**Hand-over after the visit: chuck for manual lathes**

The customer equips repair shops and training workshops. They need a hand-operated, self-centring three-jaw lathe chuck for bar, rings and short large work. They will take 3,000 a year.

**Must fit what they have**
- Spindle adapter to the K11-250 short cylindrical pattern: spigot 206 mm across and 4.5 mm high, three M12 bolts from the rear on a 226 mm circle.
- Their 14 mm square keys. Clockwise must tighten, as on their other chucks.

**Work to be held**
- Bar of 6 to 100 mm, gripped from outside. Bar up to 70 mm must also pass through into the spindle.
- Rings gripped from inside, bores of 85 to 220 mm.
- Short work gripped from outside, 90 to 220 mm. A changeover for this is acceptable.
- A gripped bar should run out by no more than 0.08 mm.

**Grip and handling**
- At least 35 kN in total with 150 N m on the key, which is what two hands give.
- No breakage at 320 N m, the overload figure for this class. People do put pipes on keys.
- The grip must stay when the key is taken out, up to 1,400 r/min.
- Changing over by 20 mm of bar diameter should take no more than eight turns of the key.
- Wherever the spindle stops, the turner should reach a place for the key by turning it less than a quarter turn.

**Room and mass**
- No more than 135 mm from the adapter's face to the jaw tips.
- The lathe swings 360 mm, and that includes jaws that stand out beyond the body.
- No more than 25 kg as fitted, since one person lifts it on.

**Conditions**
Coolant, steel chips and cast-iron dust. The shops oil with an ordinary can and will strip and grease a chuck from time to time.

## Design

**What has to move, and how far**

Bar from 6 to 100 mm asks each jaw for 47 mm of travel, all three in step. Total grip is 35 kN; I size on 37 kN, or 12.3 kN a jaw. At 320 N m this grows in proportion to 26.3 kN a jaw.

I look at two ways to link the jaws. The first is a sliding rod with wedge teeth across each jaw. At a 20 degree wedge, 47 mm of jaw needs 47/tan 20° = 129 mm of rod travel. The rod must cover the 28 mm jaw throughout, so it needs 129 + 28 + 129 = 286 mm of room. Even 45 mm from the axis, that chord wants a 300 mm body, and by area such a chuck weighs about 32 kg. It loses on mass.

The second is a flat spiral on a ring, the scroll, with teeth under the jaws. It gives the whole stroke without resetting and holds its setting by friction. I take that, driven by bevel pinions in the rim. One keyhole could be half a turn away and two could be exactly a quarter. Three leave at most 60 degrees, so there are three pinions, midway between the jaws.

**The scroll enters through a 206 mm recess**

The M12 circle sets the body's diameter: at 250 mm, 6 mm of iron remains outside the bolt holes. The scroll must enter from the rear, so the cavity is 200 mm and the scroll 198 mm. Module 3 with 66 teeth fills that exactly. Module 3.5 with the same count would be 231 mm and couldn't get in.

With ten pinion teeth the ratio is 6.6, and 150 N m becomes 990 N m on the scroll. A 14-tooth pinion would be stronger, but leaves only 707 N m. My grip estimate of 41 kN, at a friction of 0.15, would fall to 29 kN.

Inside the scroll stands a hub with an 82 mm bore and a 124 mm journal. Its 21 mm wall also carries the pinions' inner bearings. The spiral runs from 65 to 95.8 mm radius, a little over three turns at 10 mm pitch. A 12 mm pitch would leave only two turns under a jaw in places. An 8 mm pitch moves the jaw 1.21 mm a key turn, so 20 mm of diameter takes 8.3 turns. At 10 mm it is 1.52 mm a turn, or 6.6 turns. The steepest lead is atan(10/(2π × 65)) = 1.4 degrees. Friction of only 0.05 holds 2.9 degrees, so no lock is needed. The spiral widens anticlockwise seen from the front, which makes a clockwise key close the jaws.

**Jaws that meet at the centre and still reach 220 mm**

The jaws are 28 mm wide and 105 mm long. Each nose is bevelled to 120 degrees with a 7 mm gripping face, so the three close to 4 mm. Two risers, 35 mm apart, hold rings from inside.

The teeth are crescents. The outer flank is R50, tighter than the innermost turn; the hollow flank is R100, flatter than the outermost. They bear near the middle on every turn. Three teeth of each jaw bear up to a 110 mm bar.

Curved teeth can't be turned end for end, so large work needs either bolted, reversible tops or a second set. Tops put a joint in the grip path, and it would have to repeat within the run-out every time. I choose a second solid set, with hollow risers that climb outward. Each set has its teeth shifted by a third of a pitch from jaw to jaw. One, two or three dots pair each jaw with its slot.

The grip acts high and the spiral pushes low. At the overload, 26.3 kN at the jaw tip acts 63 mm above the middle of the spiral, or 1.66 kN m. Ribs in the slot walls carry this over about 68 mm of guide. They are 11 mm high and stand out 4.5 mm, and bend at the root to about 135 MPa at the worst end. With fresh grease, at a friction of 0.12, a jaw could see 40 kN, which brings them to about 205 MPa. Grey iron breaks at roughly 200 MPa, so the body is ductile iron, which yields only at about 300 MPa.

**Materials and how each piece is made**

The body is sand-cast in ductile iron EN-GJS-500-7. The casting costs more than one in grey iron, but the ribs need it. At 1,400 r/min its rim runs at 18 m/s, and ρv² gives 2.4 MPa, so speed is no reason for steel. The slots run through at both ends, so that a T-slot cutter and a grinding wheel can pass. The hub and recess are finished in one chucking, after the milling and boring.

For the scroll, the usual thought is to forge, quench and grind. Our shop can't grind a spiral, and a quench after milling would warp it. I cut the ring from wear plate of 450 HB, already hard, and grind only the bore and thrust faces. The spiral keeps its milled finish.

Jaws are forged in 16MnCr5, milled, case hardened to 58 HRC and ground. Pinions are turned from the same steel, broached for the key, milled and case hardened. At 320 N m the weakest round section is the 23 mm neck over the 14.5 mm socket drilling: 159 MPa in shear. The teeth measure 36.1 mm over their tips, so they pass the 38 mm bore in the rim.

The gear pushes each driven pinion outward with about 1.0 kN at 150 N m. A screw from the rear, with a 6.4 mm plain end lying in a groove of the pinion's head, takes it. The screws are headed from wire. A cast-iron cover closes the cavity and holds the scroll off the pinions with a collar, leaving 0.2 mm of float. M8 x 20 cap screws and the ball oiler are bought; the oiler feeds the hub journal.

**Putting it together**

Press in the oiler. Slide the jaws in by their dots, to one radius. Drop the scroll over the hub from the rear so that its spiral enters between the teeth. Push in the pinions, turning each to mesh, and add their screws, then the cover. Guides, spiral and gears are packed with grease, and the screws get threadlocker. Last, each jaw set is ground on its noses, risers and pads, preloaded in its own chuck.

**Against the brief**

- Mount, 14 mm key, clockwise to tighten: met, 206 mm recess 5 mm deep, three M12 on 226 mm, 14.1 mm socket, spiral as above.
- Bar 6 to 100 mm: met, 4 to 110 mm. Through bar of 70 mm: met, 82 mm bore.
- Rings 85 to 220 mm: met, about 76 to 250 mm. Outside work 90 to 220 mm: met with the second set, about 74 to 250 mm.
- Run-out 0.08 mm: to be tested. Hub play alone allows 0.03 mm.
- Grip 35 kN: to be tested. I estimate 41 kN at a friction of 0.15 and 56 kN at 0.12. A dry chuck will miss it, so the test must also set a greasing interval.
- 320 N m: to be tested. By the sums the ribs hold even with fresh grease: at 40 kN a jaw they see 135 × 40/26.3 = 205 MPa, and the ductile iron yields at about 300 MPa. That leaves out the notch at their roots, drawn square: they need a radius and a new sum. Bending of the gear teeth, jaw teeth and spiral is still to be worked out. The scroll's gear flanks will be marked. Even at 150 N m I estimate 2,150 MPa at their worst point, where the plate just begins to yield. This stays open: the scroll's teeth must be made harder, and their life worked out. The plate has too little carbon to gain from induction hardening, so this takes another steel, say toughened 42CrMo4 with induction-hardened teeth.
- Holding without the key: met at rest, by the lead angle. At 1,400 r/min a 1 kg jaw with its mass centre at 116 mm pulls outward with 2.5 kN, which leaves 9.8 of its 12.3 kN. Holding and balance at speed are to be tested.
- Eight key turns: met, 6.6. Key within a quarter turn: met, 60 degrees.
- 135 mm: met, 120 mm. Swing 360 mm: met, about 320 mm with the jaws at a 110 mm bar.
- 25 kg: met, about 22 kg (body 14, jaws 3, scroll 2, cover 2, pinions 1). The spare set adds 3 kg.
- Oiling with a can: met, by the ball oiler.
- Stripping: met, six screws from the rear free cover, pinions and scroll; the threadlocker must be a removable grade.
- 3,000 a year: not shown. Milling time for the hard scroll and grinding time for two jaw sets have to be worked out.
- Chips and coolant: to be tested. The cover shields the gears, but the slots are open and there are no seals. Wear of the milled spiral is unknown.

Some other points remain. Each scroll is ground to suit its hub, so the two aren't interchangeable. Nothing stops the jaws outward, and jaw 3 leaves the spiral at 155 mm. Beyond 150 mm their tails pass the 360 mm swing, and a jaw on its last tooth could fly out: a limit mark at 110 mm must be added. The jaws' undercuts and side chamfers keep sharp inside corners, a risk in the quench; they need radii before release. Some cut edges at the slot mouths stay square and need breaking by hand.

design.py (build123d, millimetres) builds the pieces and their assembly, and ends with product, the parts list, where each made piece names the folder of its shop programs. Its other words: bodies: what moves as one, the first standing still; joins: how the copies of a body hold; joints: a tree, each at 0 in the pose drawn; stops: copies that meet at the end of a range; couples: gears, screws, belts and cables; order: each copy with the way it comes from, and how far; show: about six seconds of the product at work; comes_out: pulls right out; beside: lies by the product; part_of: the larger machine; yearly: how many are made in a year; spec: the ratings, loads, sizes and flows of such a product.

FILE: design.py
from math import acos, asin, atan, cos, degrees, pi, radians, sin, sqrt, tan

from build123d import *


# Body; every height is measured from its back
BODY_D, BODY_H, BORE_D = 250, 80, 82
RIM_CHAMFER, BORE_CHAMFER, EDGE = 1.5, 2, 0.5
JAW_ANGLES = (-90, 30, 150)
PINION_ANGLES = [a + 60 for a in JAW_ANGLES]  # midway between the jaws
RECESS_D, RECESS_H = 206, 5  # K11-250 short cylindrical mount, H7
MOUNT_PCD, MOUNT_M, MOUNT_DEEP, MOUNT_ANGLE = 226, 12, 22, 0  # K11-250 mount, 3 x M12
CAVITY_D, WALL_Z = 200, 59  # room for the scroll, up to the front wall
FIT, GUIDE_FIT, HUB_FIT = 0.05, 0.03, 0.03  # play of pinions, jaws and scroll, taken off the inner piece
JOURNAL_D, HUB_Z = 124, 18  # the scroll's journal, which is ground to suit its hub, and the hub's free end
HUB_D = JOURNAL_D - HUB_FIT
SLOT_W = 28
RIB_GAP, GUIDE_Z, GUIDE_H = 19, 71.5, 11  # ribs in the slot walls run in grooves in the jaws
RIB_LOW, RIB_HIGH = GUIDE_Z - (GUIDE_H - GUIDE_FIT) / 2, GUIDE_Z + (GUIDE_H - GUIDE_FIT) / 2
DOT_R, DOT_AT, DOT_PITCH = 1.2, 106, 6  # one, two or three dots pair each jaw with its slot
SLOT_Z = 54  # floor of the slots, whose walls guide the jaws above and below the ribs
TAP_DRILL, THREAD_PITCH = {8: 6.8, 12: 10.2}, {8: 1.25, 12: 1.75}  # metric coarse threads
DRILL_POINT, TAP_RUNOUT, REAM_RUNOUT = 140, 5, 1  # blind holes are drilled deeper than tapped or reamed

# Ball oiler, JB/T 7940.4 size 10, over the scroll journal; it is sold 0.04 to 0.06 over its hole
OILER_D, OILER_R, OILER_ANGLE, OILER_MOUTH, OILER_EDGE = 10, 61.5, 210, 4, 0.3
OILER_H, OILER_TIGHT, BALL_D, BALL_LIFT, OILER_OUTLET = 12, 0.05, 5, 2, 2
OILER_SEAT, OILER_DRILL, OILWAY_D, OILWAY_Z = OILER_H + 0.5, 9.8, 4, WALL_Z - 1

# Straight bevel gears; addenda, shift and the thickening of the pinion's teeth are in modules
MODULE, PINION_TEETH, RING_TEETH = 3, 10, 66
ADDENDUM, SHIFT, THICKER, BACKLASH = 0.9, 0.1, 0.12, 0.25  # backlash in mm at the heel
VEE_CUTTER = 60  # it cuts a whole flank of the ring in one pass, and sets the pressure angle
PINION_Z, TOE_R, HEEL_R = 29, 71, MODULE * RING_TEETH / 2
SPACE_ENDS = (0.69, 1.025)  # a tooth space runs out past toe and heel, as shares of the cone's length
PITCH_CONE = atan(PINION_TEETH / RING_TEETH)
PRESSURE = asin(sin(radians(VEE_CUTTER / 2)) / cos(PITCH_CONE))  # about 30 degrees, for broad roots and flat curves on a small pinion
CONE_LENGTH = HEEL_R / cos(PITCH_CONE)
PINION_TIP = tan(PITCH_CONE + atan((ADDENDUM + SHIFT) * MODULE / CONE_LENGTH))  # slope of the tips
RING_TIP = tan(PITCH_CONE - atan((ADDENDUM - SHIFT) * MODULE / CONE_LENGTH))

# Scroll; the spiral widens anticlockwise, so a clockwise key closes the jaws
SCROLL_D, SCROLL_BACK, FLOAT, SCROLL_EDGE = 2 * HEEL_R, 44, 0.2, 0.3
PITCH, SPIRAL_W, SPIRAL_R, SPIRAL_SWEEP, SPIRAL_STEP = 10, 5, 65, 1110, 30  # the rib is full width to its round ends
SCROLL_TOP = WALL_Z - FLOAT / 2

# Pinion; lengths are measured from the chuck's axis
HEAD_D, HEAD_FROM, HEAD_TO, NECK_D = 38, 104, 123, 23
HEAD_SEAT = (BODY_D - CAVITY_D) / 2 + 4  # bored through the rim
PILOT_D, PILOT_FROM, PILOT_SEAT, PILOT_DRILL = 15, 50, 48.5, 14.5
GROOVE_D, GROOVE_W, GROOVE_AT, GROOVE_R = 27.5, 6.8, 113, 1.5  # takes the retaining screw
SOCKET, SOCKET_R, SOCKET_DEEP, SOCKET_DRILL, CHIP_ROOM = 14.1, 0.8, 18, 14.5, 4  # for the 14 mm square chuck key

# Retaining screw, tangent to the pinion's groove
KEEP_M, KEEP_THREAD, KEEP_RELIEF, KEEP_PIN, KEEP_LONG, KEEP_SIDE = 8, 11.5, 1.5, 6.4, 43, 17.5
KEEP_HEAD, KEEP_HEAD_H, KEEP_SLOT, KEEP_SINK_D, KEEP_SINK = 10, 3, 1.6, 11, 3.5
KEEP_TAPPED, KEEP_DRILLED = KEEP_SINK + KEEP_THREAD + 2, KEEP_SINK + KEEP_LONG + 1

# Back cover; the scroll is trapped between its collar and the front wall
COVER_D, COVER_BORE, COVER_Z, COVER_TOP = CAVITY_D - 0.4, 86, 5.5, 13
COLLAR_D, COLLAR_BORE, COLLAR_TOP = 136, JOURNAL_D + 0.2, SCROLL_BACK - FLOAT / 2
NOTCH_W, NOTCH_Z, TIP_CLEAR, DRAFT, CAST_R = 21, 19.6, 2, 1.5, 3  # cast reliefs for the pinions
COLLAR_FOOT = COLLAR_D / 2 + (COLLAR_TOP - COVER_TOP) * tan(radians(DRAFT))
SCREW_M, SCREW_LONG, SCREW_HEAD, SCREW_HEX = 8, 20, 13, 6  # ISO 4762 cover screws
SCREW_PCD, SCREW_Z, SCREW_HOLE, SCREW_SINK, SCREW_DEEP = 105, 14, 9, 14.5, 19

# Jaws; radii are measured from the chuck's axis, with the jaws as drawn
JAW_W = SLOT_W - GUIDE_FIT
NOSE_R, NOSE_W, NOSE_ANGLE, NOSE_CHAMFER = 21, 7, 120, 1
STEP_RADII, TREADS = (NOSE_R - EDGE, 56, 91, 126), (120, 106, 92)  # nose chamfer, two risers and tail; heights of the three levels
TAIL_R, JAW_TOP = STEP_RADII[-1], TREADS[0]
FITTED, REVERSE = 1, -1  # the steps fall outward; those of the second set, for large work, fall inward
PAD_W, PAD_H = 19, 1  # ground seat at the foot of each riser
RELIEF_H, RELIEF_DEEP = 3, 0.8  # undercut in each riser, for the wheel's corner and the work's edge
SIDE_CHAMFER, STEP_CHAMFER = 2.5, 1.5
SERRATIONS, SERRATION_PITCH, SERRATION_DEEP, SERRATION_LOW, SERRATION_R = {FITTED: 6, REVERSE: 3}, 9, 2, 67, 0.75
JAW_Z, TOOTH_Z, WEB_W, ROOT_R = WALL_Z + 0.5, SLOT_Z + 0.5, RIB_GAP - 1.5, 0.5
TOOTH_CONVEX, TOOTH_CONCAVE, TEETH_FROM = 50, 100, 27  # crescents that clear the tightest and the widest turn
TOOTH_W = PITCH - SPIRAL_W - 0.1
TOOTH_SIDE = PITCH / (2 * pi)  # the spiral's centre of curvature lies beside the axis
NOSE_SLOPE = tan(radians(90 - NOSE_ANGLE / 2))
CLOSE = NOSE_R - NOSE_W / 2 * NOSE_SLOPE  # travel until the noses meet
SPARE_AT, SPARE_PITCH = 200, 35  # where the second set lies, behind the chuck
LARGEST_BAR = 110
OPEN = LARGEST_BAR / 2 - NOSE_R  # travel to the largest bar

ON_FLOOR = (Align.CENTER, Align.CENTER, Align.MIN)


def polar(radius, angle):
    return radius * cos(radians(angle)), radius * sin(radians(angle))


def turned(points):
    """Revolves a half section of (radius, height) points about Z."""
    with BuildPart() as piece:
        with BuildSketch(Plane.XZ):
            Polygon(*points, align=None)
        revolve(axis=Axis.Z)
    return piece.part


def drilled(d, deep, drill, drill_deep):
    """A tapped or reamed hole along +Z, with the rest of its drilling and the drill's point."""
    point = drill / 2 / tan(radians(DRILL_POINT / 2))
    return turned([(0, 0), (d / 2, 0), (d / 2, deep), (drill / 2, deep), (drill / 2, drill_deep), (0, drill_deep + point)])


def dots(number):
    """A row of marks along X, sunk into the face at z = 0."""
    with BuildPart() as marks:
        with Locations(*[(DOT_AT + i * DOT_PITCH, 0, -DOT_R) for i in range(number)]):
            Cone(0, DOT_R, DOT_R, align=ON_FLOOR)
    return marks.part


def spiral_radius(angle):
    """Radius of the middle of the scroll's rib."""
    return SPIRAL_R + PITCH * angle / 360


def on_spiral(side, angle, ahead=0):
    """A place beside the middle of the rib."""
    return tuple((Rot(0, 0, angle) * Pos(spiral_radius(angle) + side, ahead)).position)[:2]


def space_section(teeth, cone, shift, thicker):
    """One tooth space on the back cone, about the pitch point: involute flanks and a round root."""
    pitch_r = MODULE * teeth / 2 / cos(cone)
    base_r = pitch_r * cos(PRESSURE)
    width = MODULE * (pi / 2 - 2 * shift * tan(PRESSURE) - thicker) + BACKLASH / 2
    start = width / 2 / pitch_r - tan(PRESSURE) + PRESSURE
    low = tan(acos(min(1, base_r / (pitch_r - (ADDENDUM - shift + 0.05) * MODULE))))
    high = tan(acos(base_r / (pitch_r + (ADDENDUM + shift + 0.2) * MODULE)))
    rolls = [low + (high - low) * (i / 5) ** 0.7 for i in range(6)]  # roll angles of the involute, root to tip
    points = [Vector(polar(base_r * sqrt(1 + t * t), degrees(start + t - atan(t)))) - (pitch_r, 0) for t in rolls]
    with BuildSketch() as section:
        with BuildLine():
            flank = Spline(*points)
            other = Spline(*[(p.X, -p.Y) for p in points])
            TangentArc(flank @ 0, other @ 0, tangent=-(flank % 0))
            RadiusArc(other @ 1, flank @ 1, -pitch_r)
        make_face()
    return section.sketch


def tooth_space(teeth, cone, shift, thicker):
    """The space tapers toward the apex, which is the origin; the gear's axis is Z."""
    section = space_section(teeth, cone, shift, thicker)
    with BuildPart() as space:
        for size in SPACE_ENDS:
            with BuildSketch(Plane.XY.rotated((0, degrees(cone), 0)).offset(size * CONE_LENGTH)):
                add(scale(section, size, about=(0, 0, 0), mode=Mode.PRIVATE))
        loft(ruled=True)
    return space.part


PINION_GEAR = (PINION_TEETH, PITCH_CONE, SHIFT, THICKER)
RING_GEAR = (RING_TEETH, pi / 2 - PITCH_CONE, -SHIFT, -THICKER)


def body_section():
    rim, bore, recess, cavity, hub = BODY_D / 2, BORE_D / 2, RECESS_D / 2, CAVITY_D / 2, HUB_D / 2
    return [(bore + BORE_CHAMFER, BODY_H), (rim - RIM_CHAMFER, BODY_H), (rim, BODY_H - RIM_CHAMFER),
            (rim, RIM_CHAMFER), (rim - RIM_CHAMFER, 0), (recess + EDGE, 0), (recess, EDGE), (recess, RECESS_H),
            (cavity, RECESS_H), (cavity, WALL_Z), (hub, WALL_Z), (hub, HUB_Z + EDGE), (hub - EDGE, HUB_Z),
            (bore, HUB_Z), (bore, BODY_H - BORE_CHAMFER)]


def make_body():
    slot, rib = SLOT_W / 2, RIB_GAP / 2
    wall = [(slot, SLOT_Z), (slot, RIB_LOW), (rib, RIB_LOW), (rib, RIB_HIGH), (slot, RIB_HIGH),
            (slot, BODY_H - EDGE), (slot + EDGE, BODY_H)]
    seat_deep = BODY_D / 2 - PILOT_SEAT
    with BuildPart() as body:
        add(turned(body_section()))
        for number, angle in enumerate(JAW_ANGLES, 1):  # jaw guides
            with BuildSketch(Plane.YZ.rotated((0, 0, angle))):
                Polygon(*wall, *[(-y, z) for y, z in reversed(wall)], align=None)
            extrude(amount=BODY_D, mode=Mode.SUBTRACT)
            add(Rot(0, 0, angle) * Pos(0, 0, SLOT_Z) * dots(number), mode=Mode.SUBTRACT)
        for angle in PINION_ANGLES:  # pinion seats and retaining screw holes
            with Locations(Rot(0, 0, angle) * Pos(BODY_D / 2, 0, PINION_Z) * Rot(0, -90, 0)):
                Cylinder(HEAD_D / 2, HEAD_SEAT, align=ON_FLOOR, mode=Mode.SUBTRACT)
                add(drilled(PILOT_D, seat_deep, PILOT_DRILL, seat_deep + REAM_RUNOUT), mode=Mode.SUBTRACT)
            with Locations(Rot(0, 0, angle) * Pos(GROOVE_AT, KEEP_SIDE)):
                Cylinder(KEEP_SINK_D / 2, KEEP_SINK, align=ON_FLOOR, mode=Mode.SUBTRACT)
                add(drilled(KEEP_M, KEEP_TAPPED, TAP_DRILL[KEEP_M], KEEP_DRILLED), mode=Mode.SUBTRACT)
        with PolarLocations(MOUNT_PCD / 2, 3, MOUNT_ANGLE):  # mounting holes
            add(drilled(MOUNT_M, MOUNT_DEEP, TAP_DRILL[MOUNT_M], MOUNT_DEEP + TAP_RUNOUT), mode=Mode.SUBTRACT)
        with Locations((0, 0, HUB_Z)), PolarLocations(SCREW_PCD / 2, 3, JAW_ANGLES[0]):  # cover screw holes
            add(drilled(SCREW_M, SCREW_DEEP, TAP_DRILL[SCREW_M], SCREW_DEEP + TAP_RUNOUT), mode=Mode.SUBTRACT)
        with Locations(Pos(*polar(OILER_R, OILER_ANGLE), BODY_H) * Rot(180, 0, 0)):  # oiler seat and oilway
            add(drilled(OILER_D, OILER_SEAT, OILER_DRILL, OILER_SEAT + REAM_RUNOUT), mode=Mode.SUBTRACT)
            Cone(OILER_D / 2 + EDGE, OILER_D / 2, EDGE, align=ON_FLOOR, mode=Mode.SUBTRACT)
            add(drilled(OILWAY_D, OILER_SEAT, OILWAY_D, BODY_H - OILWAY_Z), mode=Mode.SUBTRACT)
    return body.part


def scroll_section(front):
    bore, rim = JOURNAL_D / 2, SCROLL_D / 2
    return [(bore + EDGE, SCROLL_BACK), (TOE_R, SCROLL_BACK), (TOE_R, PINION_Z + TOE_R * RING_TIP),
            (rim, PINION_Z + rim * RING_TIP), (rim, front), (bore + SCROLL_EDGE, front),
            (bore, front - SCROLL_EDGE), (bore, SCROLL_BACK + EDGE)]


def make_scroll():
    half = SPIRAL_W / 2
    with BuildPart() as scroll:
        add(turned(scroll_section(SLOT_Z)))
        with BuildSketch(Plane.XY.offset(SLOT_Z)):  # Archimedean spiral; its round ends lead into the jaws' teeth
            with BuildLine():
                for side in (-half, half):
                    for start in range(0, SPIRAL_SWEEP, SPIRAL_STEP):
                        ThreePointArc(*[on_spiral(side, a) for a in (start, start + SPIRAL_STEP / 2, start + SPIRAL_STEP)])
                for end, ahead in ((0, -half), (SPIRAL_SWEEP, half)):
                    ThreePointArc(on_spiral(-half, end), on_spiral(0, end, ahead), on_spiral(half, end))
            make_face()
        extrude(amount=SCROLL_TOP - SLOT_Z, dir=(0, 0, 1))
        with Locations((0, 0, PINION_Z)), PolarLocations(0, RING_TEETH, PINION_ANGLES[0]):
            add(tooth_space(*RING_GEAR), mode=Mode.SUBTRACT)
    return scroll.part


def pinion_section():
    pilot, head, neck, groove = (PILOT_D - FIT) / 2, (HEAD_D - FIT) / 2, NECK_D / 2, GROOVE_D / 2
    near, far = GROOVE_AT - GROOVE_W / 2, GROOVE_AT + GROOVE_W / 2
    return [(0, PILOT_FROM), (pilot - 1, PILOT_FROM), (pilot, PILOT_FROM + 1), (pilot, TOE_R - 1), (pilot + 1, TOE_R),
            (TOE_R * PINION_TIP, TOE_R), (HEEL_R * PINION_TIP, HEEL_R), (neck, HEEL_R), (neck, HEAD_FROM),
            (head - EDGE, HEAD_FROM), (head, HEAD_FROM + EDGE), (head, near), (groove, near), (groove, far), (head, far),
            (head, HEAD_TO - 1), (head - 1, HEAD_TO), (0, HEAD_TO)]


def make_pinion():
    with BuildPart() as pinion:
        add(turned(pinion_section()))
        fillet([e for e in pinion.edges().filter_by(GeomType.CIRCLE) if round(2 * e.radius, 3) in (GROOVE_D, NECK_D)], GROOVE_R)
        with PolarLocations(0, PINION_TEETH, 180 / PINION_TEETH):
            add(tooth_space(*PINION_GEAR), mode=Mode.SUBTRACT)
        with Locations(Pos(0, 0, HEAD_TO) * Rot(180, 0, 0)):  # key socket
            add(drilled(SOCKET_DRILL, SOCKET_DEEP, SOCKET_DRILL, SOCKET_DEEP + CHIP_ROOM), mode=Mode.SUBTRACT)
        with BuildSketch(Plane.XY.offset(HEAD_TO)):
            RectangleRounded(SOCKET, SOCKET, SOCKET_R)
        extrude(amount=-SOCKET_DEEP, mode=Mode.SUBTRACT)
    return pinion.part


def jaw_teeth(number):
    """Radii of a jaw's teeth: they stand between the turns of the rib, a third of a pitch on from jaw to jaw."""
    first = TEETH_FROM + (spiral_radius(JAW_ANGLES[number - 1]) + PITCH / 2 - TEETH_FROM) % PITCH
    return [first + i * PITCH for i in range(int((TAIL_R - TOOTH_W - first) / PITCH) + 1)]


def jaw_levels(way):
    """For each level, from the highest down: the radius where it begins, that where it ends, and its height."""
    radii = STEP_RADII[::way]
    return list(zip(radii, radii[1:], TREADS))


def jaw_corner(radius, way):
    """Where the chamfer of a riser's upright edge meets the jaw's side."""
    return sqrt(radius**2 - (JAW_W / 2) ** 2) - way * STEP_CHAMFER


def jaw_outline(way):
    """The treads, pads and risers, from the high end to the low one."""
    high, low = STEP_RADII[::way][0], STEP_RADII[::way][-1]
    points = [(low, 0), (high, 0), (high, JAW_TOP - STEP_CHAMFER), (high + way * STEP_CHAMFER, JAW_TOP)]
    for foot, riser, tread in jaw_levels(way):
        if tread < JAW_TOP:
            points += [(foot, tread + RELIEF_H), (foot - way * RELIEF_DEEP, tread + RELIEF_H), (foot - way * RELIEF_DEEP, tread),
                       (foot + way * PAD_W, tread), (foot + way * (PAD_W + PAD_H), tread - PAD_H)]
            tread -= PAD_H
        points += [(riser - way * STEP_CHAMFER, tread), (riser, tread - STEP_CHAMFER)]
    return points


def make_jaw(number, way):
    side, back = JAW_W / 2, 0 if way == FITTED else 2 * TAIL_R
    serration = 1.5 * SERRATION_DEEP * sqrt(2)
    nose = [(CLOSE + SLOT_W * NOSE_SLOPE, SLOT_W), (2 * TAIL_R, SLOT_W)]
    groove = [(SLOT_W, GUIDE_H / 2 + EDGE), (side, GUIDE_H / 2 + EDGE), (side - EDGE, GUIDE_H / 2), (WEB_W / 2, GUIDE_H / 2)]
    with BuildPart() as taper:  # bevelled nose
        with BuildSketch():
            Polygon(*reversed(nose), (CLOSE, 0), *[(x, -y) for x, y in nose], align=None)
        extrude(amount=JAW_TOP)
        chamfer(taper.edges().group_by(Axis.Z)[-1], NOSE_CHAMFER)
    with BuildPart() as jaw:
        for _, riser, tread in jaw_levels(way):  # one chamfered block for each level, then the curved risers and the nose
            corner = jaw_corner(riser, way)
            with BuildPart() as level:
                with BuildSketch(Plane.XY.offset(TOOTH_Z)):
                    Polygon((back, -side), (corner, -side), (corner + way * side, 0), (corner, side), (back, side), align=None)
                extrude(amount=tread - TOOTH_Z, dir=(0, 0, 1))
                chamfer(level.edges().filter_by(Axis.X).group_by(Axis.Z)[-1], SIDE_CHAMFER)
        add(Rot(0, 0, 180) * turned(jaw_outline(way)), mode=Mode.INTERSECT)
        add(taper.part, mode=Mode.INTERSECT)
        with BuildSketch(Plane.XZ):  # gripping face and its serrations
            Rectangle(2 * NOSE_R, 3 * JAW_TOP)
            with Locations(*[(NOSE_R - SERRATION_DEEP / 2, SERRATION_LOW + i * SERRATION_PITCH) for i in range(SERRATIONS[way])]):
                RectangleRounded(serration, serration, SERRATION_R, rotation=45)
        extrude(amount=JAW_W, both=True, mode=Mode.SUBTRACT)
        with BuildSketch(Plane.YZ.shift_origin((0, 0, GUIDE_Z))) as grooves:  # guide grooves; their chamfers clear the roots of the ribs
            Polygon(*groove, *[(y, -z) for y, z in reversed(groove)], align=None)
            fillet(grooves.vertices().group_by(Axis.X)[0], ROOT_R)
            mirror(about=Plane.YZ)
        extrude(amount=TAIL_R, dir=(1, 0, 0), mode=Mode.SUBTRACT)
        add(Pos(0, -WEB_W / 2, GUIDE_Z) * Rot(90, 0, 0) * dots(number), mode=Mode.SUBTRACT)
        with BuildSketch(Plane.XY.offset(JAW_Z)):  # gaps between the teeth
            Rectangle(3 * TAIL_R, 2 * JAW_W)
            for radius in jaw_teeth(number):
                with BuildSketch(mode=Mode.SUBTRACT):
                    with Locations((radius + TOOTH_W / 2 - TOOTH_CONVEX, TOOTH_SIDE)):
                        Circle(TOOTH_CONVEX)
                    with Locations((radius - TOOTH_W / 2 - TOOTH_CONCAVE, TOOTH_SIDE)):
                        Circle(TOOTH_CONCAVE, mode=Mode.SUBTRACT)
        extrude(amount=-PITCH, mode=Mode.SUBTRACT)
    return jaw.part


def make_jaw_1():
    return make_jaw(1, FITTED)


def make_jaw_2():
    return make_jaw(2, FITTED)


def make_jaw_3():
    return make_jaw(3, FITTED)


def make_reverse_jaw_1():
    return make_jaw(1, REVERSE)


def make_reverse_jaw_2():
    return make_jaw(2, REVERSE)


def make_reverse_jaw_3():
    return make_jaw(3, REVERSE)


def notches():
    """The reliefs that let the pinions' pilots through the collar, and clear their teeth."""
    near, far = TOE_R + CAST_R, BODY_D / 2
    with BuildPart() as reliefs:
        for angle in PINION_ANGLES:
            with BuildSketch(Plane.YZ.rotated((0, 0, angle)).offset(COVER_BORE / 2)) as notch:
                with Locations((0, NOTCH_Z)):
                    Trapezoid(NOTCH_W, COLLAR_TOP, 90 + DRAFT, align=(Align.CENTER, Align.MIN))
                fillet(notch.vertices().group_by(Axis.Y)[0], CAST_R)
            extrude(amount=TOE_R - COVER_BORE / 2)
            with Locations(Rot(0, 0, angle) * Pos(near, 0, PINION_Z) * Rot(0, 90, 0)):
                Cone(near * PINION_TIP + TIP_CLEAR, far * PINION_TIP + TIP_CLEAR, far - near, align=ON_FLOOR)
    return reliefs.part


def make_cover():
    bore, seat, rim = COVER_BORE / 2, COLLAR_BORE / 2, COVER_D / 2
    with BuildPart() as cover:
        with BuildSketch(Plane.XZ) as section:
            Polygon((bore, COVER_Z), (rim, COVER_Z), (rim, COVER_TOP), (COLLAR_FOOT, COVER_TOP), (COLLAR_D / 2, COLLAR_TOP),
                    (seat + EDGE, COLLAR_TOP), (seat, COLLAR_TOP - EDGE), (seat, HUB_Z), (bore, HUB_Z), align=None)
            fillet(section.vertices().sort_by_distance((COLLAR_FOOT, COVER_TOP, 0))[0], CAST_R)
        revolve(axis=Axis.Z)
        add(notches(), mode=Mode.SUBTRACT)
        with Locations((0, 0, COVER_Z)), PolarLocations(SCREW_PCD / 2, 3, JAW_ANGLES[0]), Locations(Rot(180, 0, 0)):
            CounterBoreHole(SCREW_HOLE / 2, SCREW_SINK / 2, SCREW_Z - COVER_Z, HUB_Z - COVER_Z)
    return cover.part

def make_retaining_screw():
    head, thread, pin = KEEP_HEAD / 2, KEEP_M / 2, KEEP_PIN / 2
    with BuildPart() as screw:
        add(turned([(0, KEEP_HEAD_H), (head - EDGE, KEEP_HEAD_H), (head, KEEP_HEAD_H - EDGE), (head, 0),
                    (pin, 0), (pin, -KEEP_RELIEF), (thread, -KEEP_RELIEF), (thread, -KEEP_THREAD), (pin, -KEEP_THREAD),
                    (pin, EDGE - KEEP_LONG), (pin - EDGE, -KEEP_LONG), (0, -KEEP_LONG)]))
        with Locations((0, 0, KEEP_HEAD_H / 2)):
            Box(KEEP_HEAD, KEEP_SLOT, KEEP_HEAD_H, align=ON_FLOOR, mode=Mode.SUBTRACT)
    return screw.part


def make_cover_screw():
    with BuildPart() as screw:
        Cylinder(SCREW_HEAD / 2, SCREW_M, align=ON_FLOOR)
        with Locations((0, 0, -SCREW_LONG)):
            Cylinder(SCREW_M / 2, SCREW_LONG, align=ON_FLOOR)
        with BuildSketch(Plane.XY.offset(SCREW_M)):
            RegularPolygon(SCREW_HEX / 2, 6, major_radius=False)
        extrude(amount=-SCREW_M / 2, mode=Mode.SUBTRACT)
    return screw.part


def make_oiler():
    """The shell of the bought oiler; its spring is left undrawn."""
    shell, mouth, room = (OILER_D + OILER_TIGHT) / 2, OILER_MOUTH / 2, BALL_D / 2 + 0.2
    lip = BALL_D / 2 - sqrt((BALL_D / 2) ** 2 - mouth**2)  # the ball stands flush in its seat
    floor = BALL_D / 2 + BALL_LIFT + sqrt((BALL_D / 2) ** 2 - (OILER_OUTLET / 2) ** 2)
    with BuildPart() as oiler:
        add(turned([(mouth, 0), (shell - OILER_EDGE, 0), (shell, -OILER_EDGE), (shell, EDGE - OILER_H), (shell - EDGE, -OILER_H),
                    (0, -OILER_H), (0, -floor), (room, -floor), (room, -lip), (mouth, -lip)]))
        with BuildSketch(Plane.XY.offset(-floor)):  # outlet, which the ball can't cover
            SlotOverall(BALL_D, OILER_OUTLET)
        extrude(amount=-OILER_H, mode=Mode.SUBTRACT)
    return oiler.part


def make_oiler_ball():
    with BuildPart() as ball:
        Sphere(BALL_D / 2)
    return ball.part


if __name__ == "__main__":
    pinion, retainer, cover_screw = make_pinion(), make_retaining_screw(), make_cover_screw()
    oiler_at = Pos(*polar(OILER_R, OILER_ANGLE), BODY_H)
    spare_at = [Pos(-(NOSE_R + TAIL_R) / 2, SPARE_AT + i * SPARE_PITCH, -TOOTH_Z) for i in range(3)]
    assembly = Compound(children=[
        make_body(),  # Body-1
        make_scroll(),  # Scroll-1
        Rot(0, 0, JAW_ANGLES[0]) * make_jaw_1(),  # Jaw 1-1
        Rot(0, 0, JAW_ANGLES[1]) * make_jaw_2(),  # Jaw 2-1
        Rot(0, 0, JAW_ANGLES[2]) * make_jaw_3(),  # Jaw 3-1
        *[Rot(0, 0, a) * Pos(0, 0, PINION_Z) * Rot(0, 90, 0) * pinion for a in PINION_ANGLES],  # Pinion
        *[Rot(0, 0, a) * Pos(GROOVE_AT, KEEP_SIDE, KEEP_SINK) * Rot(180, 0, 0) * retainer for a in PINION_ANGLES],  # Retaining screw
        make_cover(),  # Cover-1
        *[Rot(0, 0, a) * Pos(SCREW_PCD / 2, 0, SCREW_Z) * Rot(180, 0, 0) * cover_screw for a in JAW_ANGLES],  # Cover screw
        oiler_at * make_oiler(),  # Oiler-1
        oiler_at * Pos(0, 0, -BALL_D / 2) * make_oiler_ball(),  # Oiler ball-1
        spare_at[0] * make_reverse_jaw_1(),  # Reverse jaw 1-1
        spare_at[1] * make_reverse_jaw_2(),  # Reverse jaw 2-1
        spare_at[2] * make_reverse_jaw_3(),  # Reverse jaw 3-1
    ])

RATIO = RING_TEETH / PINION_TEETH
KEY_TURN = 360 / PITCH * RATIO  # degrees of the key for a millimetre of jaw travel
WOUND_OUT = spiral_radius(SPIRAL_SWEEP) - PITCH / 2 - jaw_teeth(3)[0]  # travel until jaw 3 leaves the spiral
JAW_WAYS = [[*polar(1, a), 0] for a in JAW_ANGLES]
PINION_WAYS = [[*polar(1, a), 0] for a in PINION_ANGLES]
KEEP_AT = [list((Rot(0, 0, a) * Pos(GROOVE_AT, KEEP_SIDE)).position)[:2] for a in PINION_ANGLES]
KEY_TORQUE, GRIP = 150, 37000  # N m on the key, and the least grip of the three jaws together in N
MOST_TORQUE = 320  # N m that a K11-250 must bear on the key
SPARES = [f"Reverse jaw {n}-1" for n in (1, 2, 3)]
OILER = "ball oiler 10 x 12, JB/T 7940.4"

product = {
    "name": "Three-jaw self-centring lathe chuck, 250 mm",
    "yearly": 3000,
    "part_of": "lathe",
    "pieces": {
        "Body": {"folder": "body", "material": "ductile cast iron EN-GJS-500-7", "finish": "steel",  # bright ground iron
                 "threads": [{"male": False, "d": KEEP_M, "pitch": THREAD_PITCH[KEEP_M], "from": [*at, KEEP_SINK], "to": [*at, KEEP_TAPPED]} for at in KEEP_AT]},
        "Scroll": {"folder": "scroll", "material": "wear steel 450 HB", "finish": "steel"},
        **{f"Jaw {n}": {"folder": f"jaw_{n}", "material": "case-hardening steel 16MnCr5", "finish": "steel"} for n in (1, 2, 3)},
        **{f"Reverse jaw {n}": {"folder": f"reverse_jaw_{n}", "material": "case-hardening steel 16MnCr5", "finish": "steel"} for n in (1, 2, 3)},
        "Pinion": {"folder": "pinion", "material": "case-hardening steel 16MnCr5", "finish": "steel"},
        "Retaining screw": {"folder": "retaining_screw", "material": "bolt steel 23MnB4", "finish": "blackened steel",
                            "threads": [{"male": True, "d": KEEP_M, "pitch": THREAD_PITCH[KEEP_M], "from": [0, 0, -KEEP_RELIEF], "to": [0, 0, -KEEP_THREAD]}]},
        "Cover": {"folder": "cover", "material": "cast iron", "finish": "cast iron"},
        "Cover screw": {"bought": f"ISO4762 M{SCREW_M}x{SCREW_LONG}"},
        "Oiler": {"bought": OILER, "material": "brass", "finish": "nickel", "grams": 6},
        "Oiler ball": {"bought": OILER, "material": "steel", "finish": "bright steel", "grams": 0.5},
    },
    "bodies": {"body": ["Body-1"], "scroll": ["Scroll-1"], "oiler ball": ["Oiler ball-1"],
               **{f"jaw {n}": [f"Jaw {n}-1"] for n in (1, 2, 3)}, **{f"pinion {n}": [f"Pinion-{n}"] for n in (1, 2, 3)}},
    "beside": SPARES,
    "joins": [["Oiler-1", "Body-1", "press"]],
    "joints": [
        # the loose key fits any of the three pinions, and the flat spiral holds the setting by friction
        {"name": "key", "type": "hinge", "on": "body", "moves": "pinion 1", "at": [0, 0, PINION_Z], "axis": PINION_WAYS[0],
         "range": [-CLOSE * KEY_TURN, WOUND_OUT * KEY_TURN]},  # past this it turns on freely and lets go of jaws 2 and 1
        *[{"name": f"idler {n}", "type": "hinge", "on": "body", "moves": f"pinion {n}", "at": [0, 0, PINION_Z], "axis": PINION_WAYS[n - 1]} for n in (2, 3)],
        {"name": "scroll", "type": "hinge", "on": "body", "moves": "scroll", "at": [0, 0, SLOT_Z], "axis": [0, 0, -1]},
        *[{"name": f"jaw {n}", "type": "slide", "on": "body", "moves": f"jaw {n}", "at": [0, 0, GUIDE_Z], "axis": JAW_WAYS[n - 1],
           "range": [-CLOSE, WOUND_OUT], "comes_out": True} for n in (1, 2, 3)],
        {"name": "oil", "type": "slide", "on": "body", "moves": "oiler ball", "at": [*polar(OILER_R, OILER_ANGLE), BODY_H], "axis": [0, 0, -1],
         "range": [0, BALL_LIFT]},  # the oiler's own spring shuts the ball
    ],
    "couples": [
        {"follows": "scroll", "drive": "key", "ratio": 1 / RATIO, "between": ["Scroll-1", "Pinion-1"]},
        *[{"follows": f"idler {n}", "drive": "scroll", "ratio": RATIO, "between": [f"Pinion-{n}", "Scroll-1"]} for n in (2, 3)],
        *[{"follows": f"jaw {n}", "drive": "scroll", "ratio": PITCH / 360, "between": [f"Jaw {n}-1", "Scroll-1"]} for n in (1, 2, 3)],
    ],
    "stops": [{"joint": "key", "at": -CLOSE * KEY_TURN, "between": ["Jaw 1-1", "Jaw 2-1"]},
              {"joint": "oil", "at": BALL_LIFT, "between": ["Oiler ball-1", "Oiler-1"]}],
    "order": [
        {"put": ["Body-1"]},
        {"put": ["Oiler-1", "Oiler ball-1"], "from": [0, 0, 1], "travel": 20},
        # guides, spiral, journals and gear teeth are packed with grease
        *[{"put": [f"Jaw {n}-1"], "from": JAW_WAYS[n - 1], "travel": 110} for n in (1, 2, 3)],
        {"put": ["Scroll-1"], "from": [0, 0, -1], "travel": 65},
        *[{"put": [f"Pinion-{n}"], "from": PINION_WAYS[n - 1], "travel": 80} for n in (1, 2, 3)],
        # retaining screws and cover screws go in with threadlocker
        {"put": [f"Retaining screw-{n}" for n in (1, 2, 3)], "from": [0, 0, -1], "travel": 50},
        {"put": ["Cover-1"], "from": [0, 0, -1], "travel": 50},
        {"put": [f"Cover screw-{n}" for n in (1, 2, 3)], "from": [0, 0, -1], "travel": 40},
        # each set's last grinding step (noses, risers and pads) is done now, preloaded in this chuck on its recess
        {"put": SPARES, "from": [0, 0, 1], "travel": 20},
    ],
    "show": [{"move": {"key": -CLOSE * KEY_TURN}, "seconds": 1.5}, {"move": {"key": OPEN * KEY_TURN}, "seconds": 3},
             {"move": {"key": 0}, "seconds": 2}],
    "spec": {"size": [BODY_D, None, JAW_TOP], "grams": 25000,  # with the second set of jaws
             "mates": [["Body-1", f"PCD {MOUNT_PCD}"], ["Body-1", f"M{MOUNT_M}"]],  # also the adapter's recess and the square key
             # "rated" is what two hands give on the key's crossbar
             "work": [{"drive": "key", "by": "arm", "out": "jaw 1", "travel": CLOSE + OPEN, "newtons": GRIP / 3, "rated": 1000 * KEY_TORQUE}],
             "loads": [{"joint": "key", "newton_metres": MOST_TORQUE},
                       *[{"on": f"Jaw {n}-1", "newtons": GRIP / 3 * MOST_TORQUE / KEY_TORQUE, "way": JAW_WAYS[n - 1],
                          "at": [*polar(NOSE_R, JAW_ANGLES[n - 1]), TREADS[1]]} for n in (1, 2, 3)]]},
}
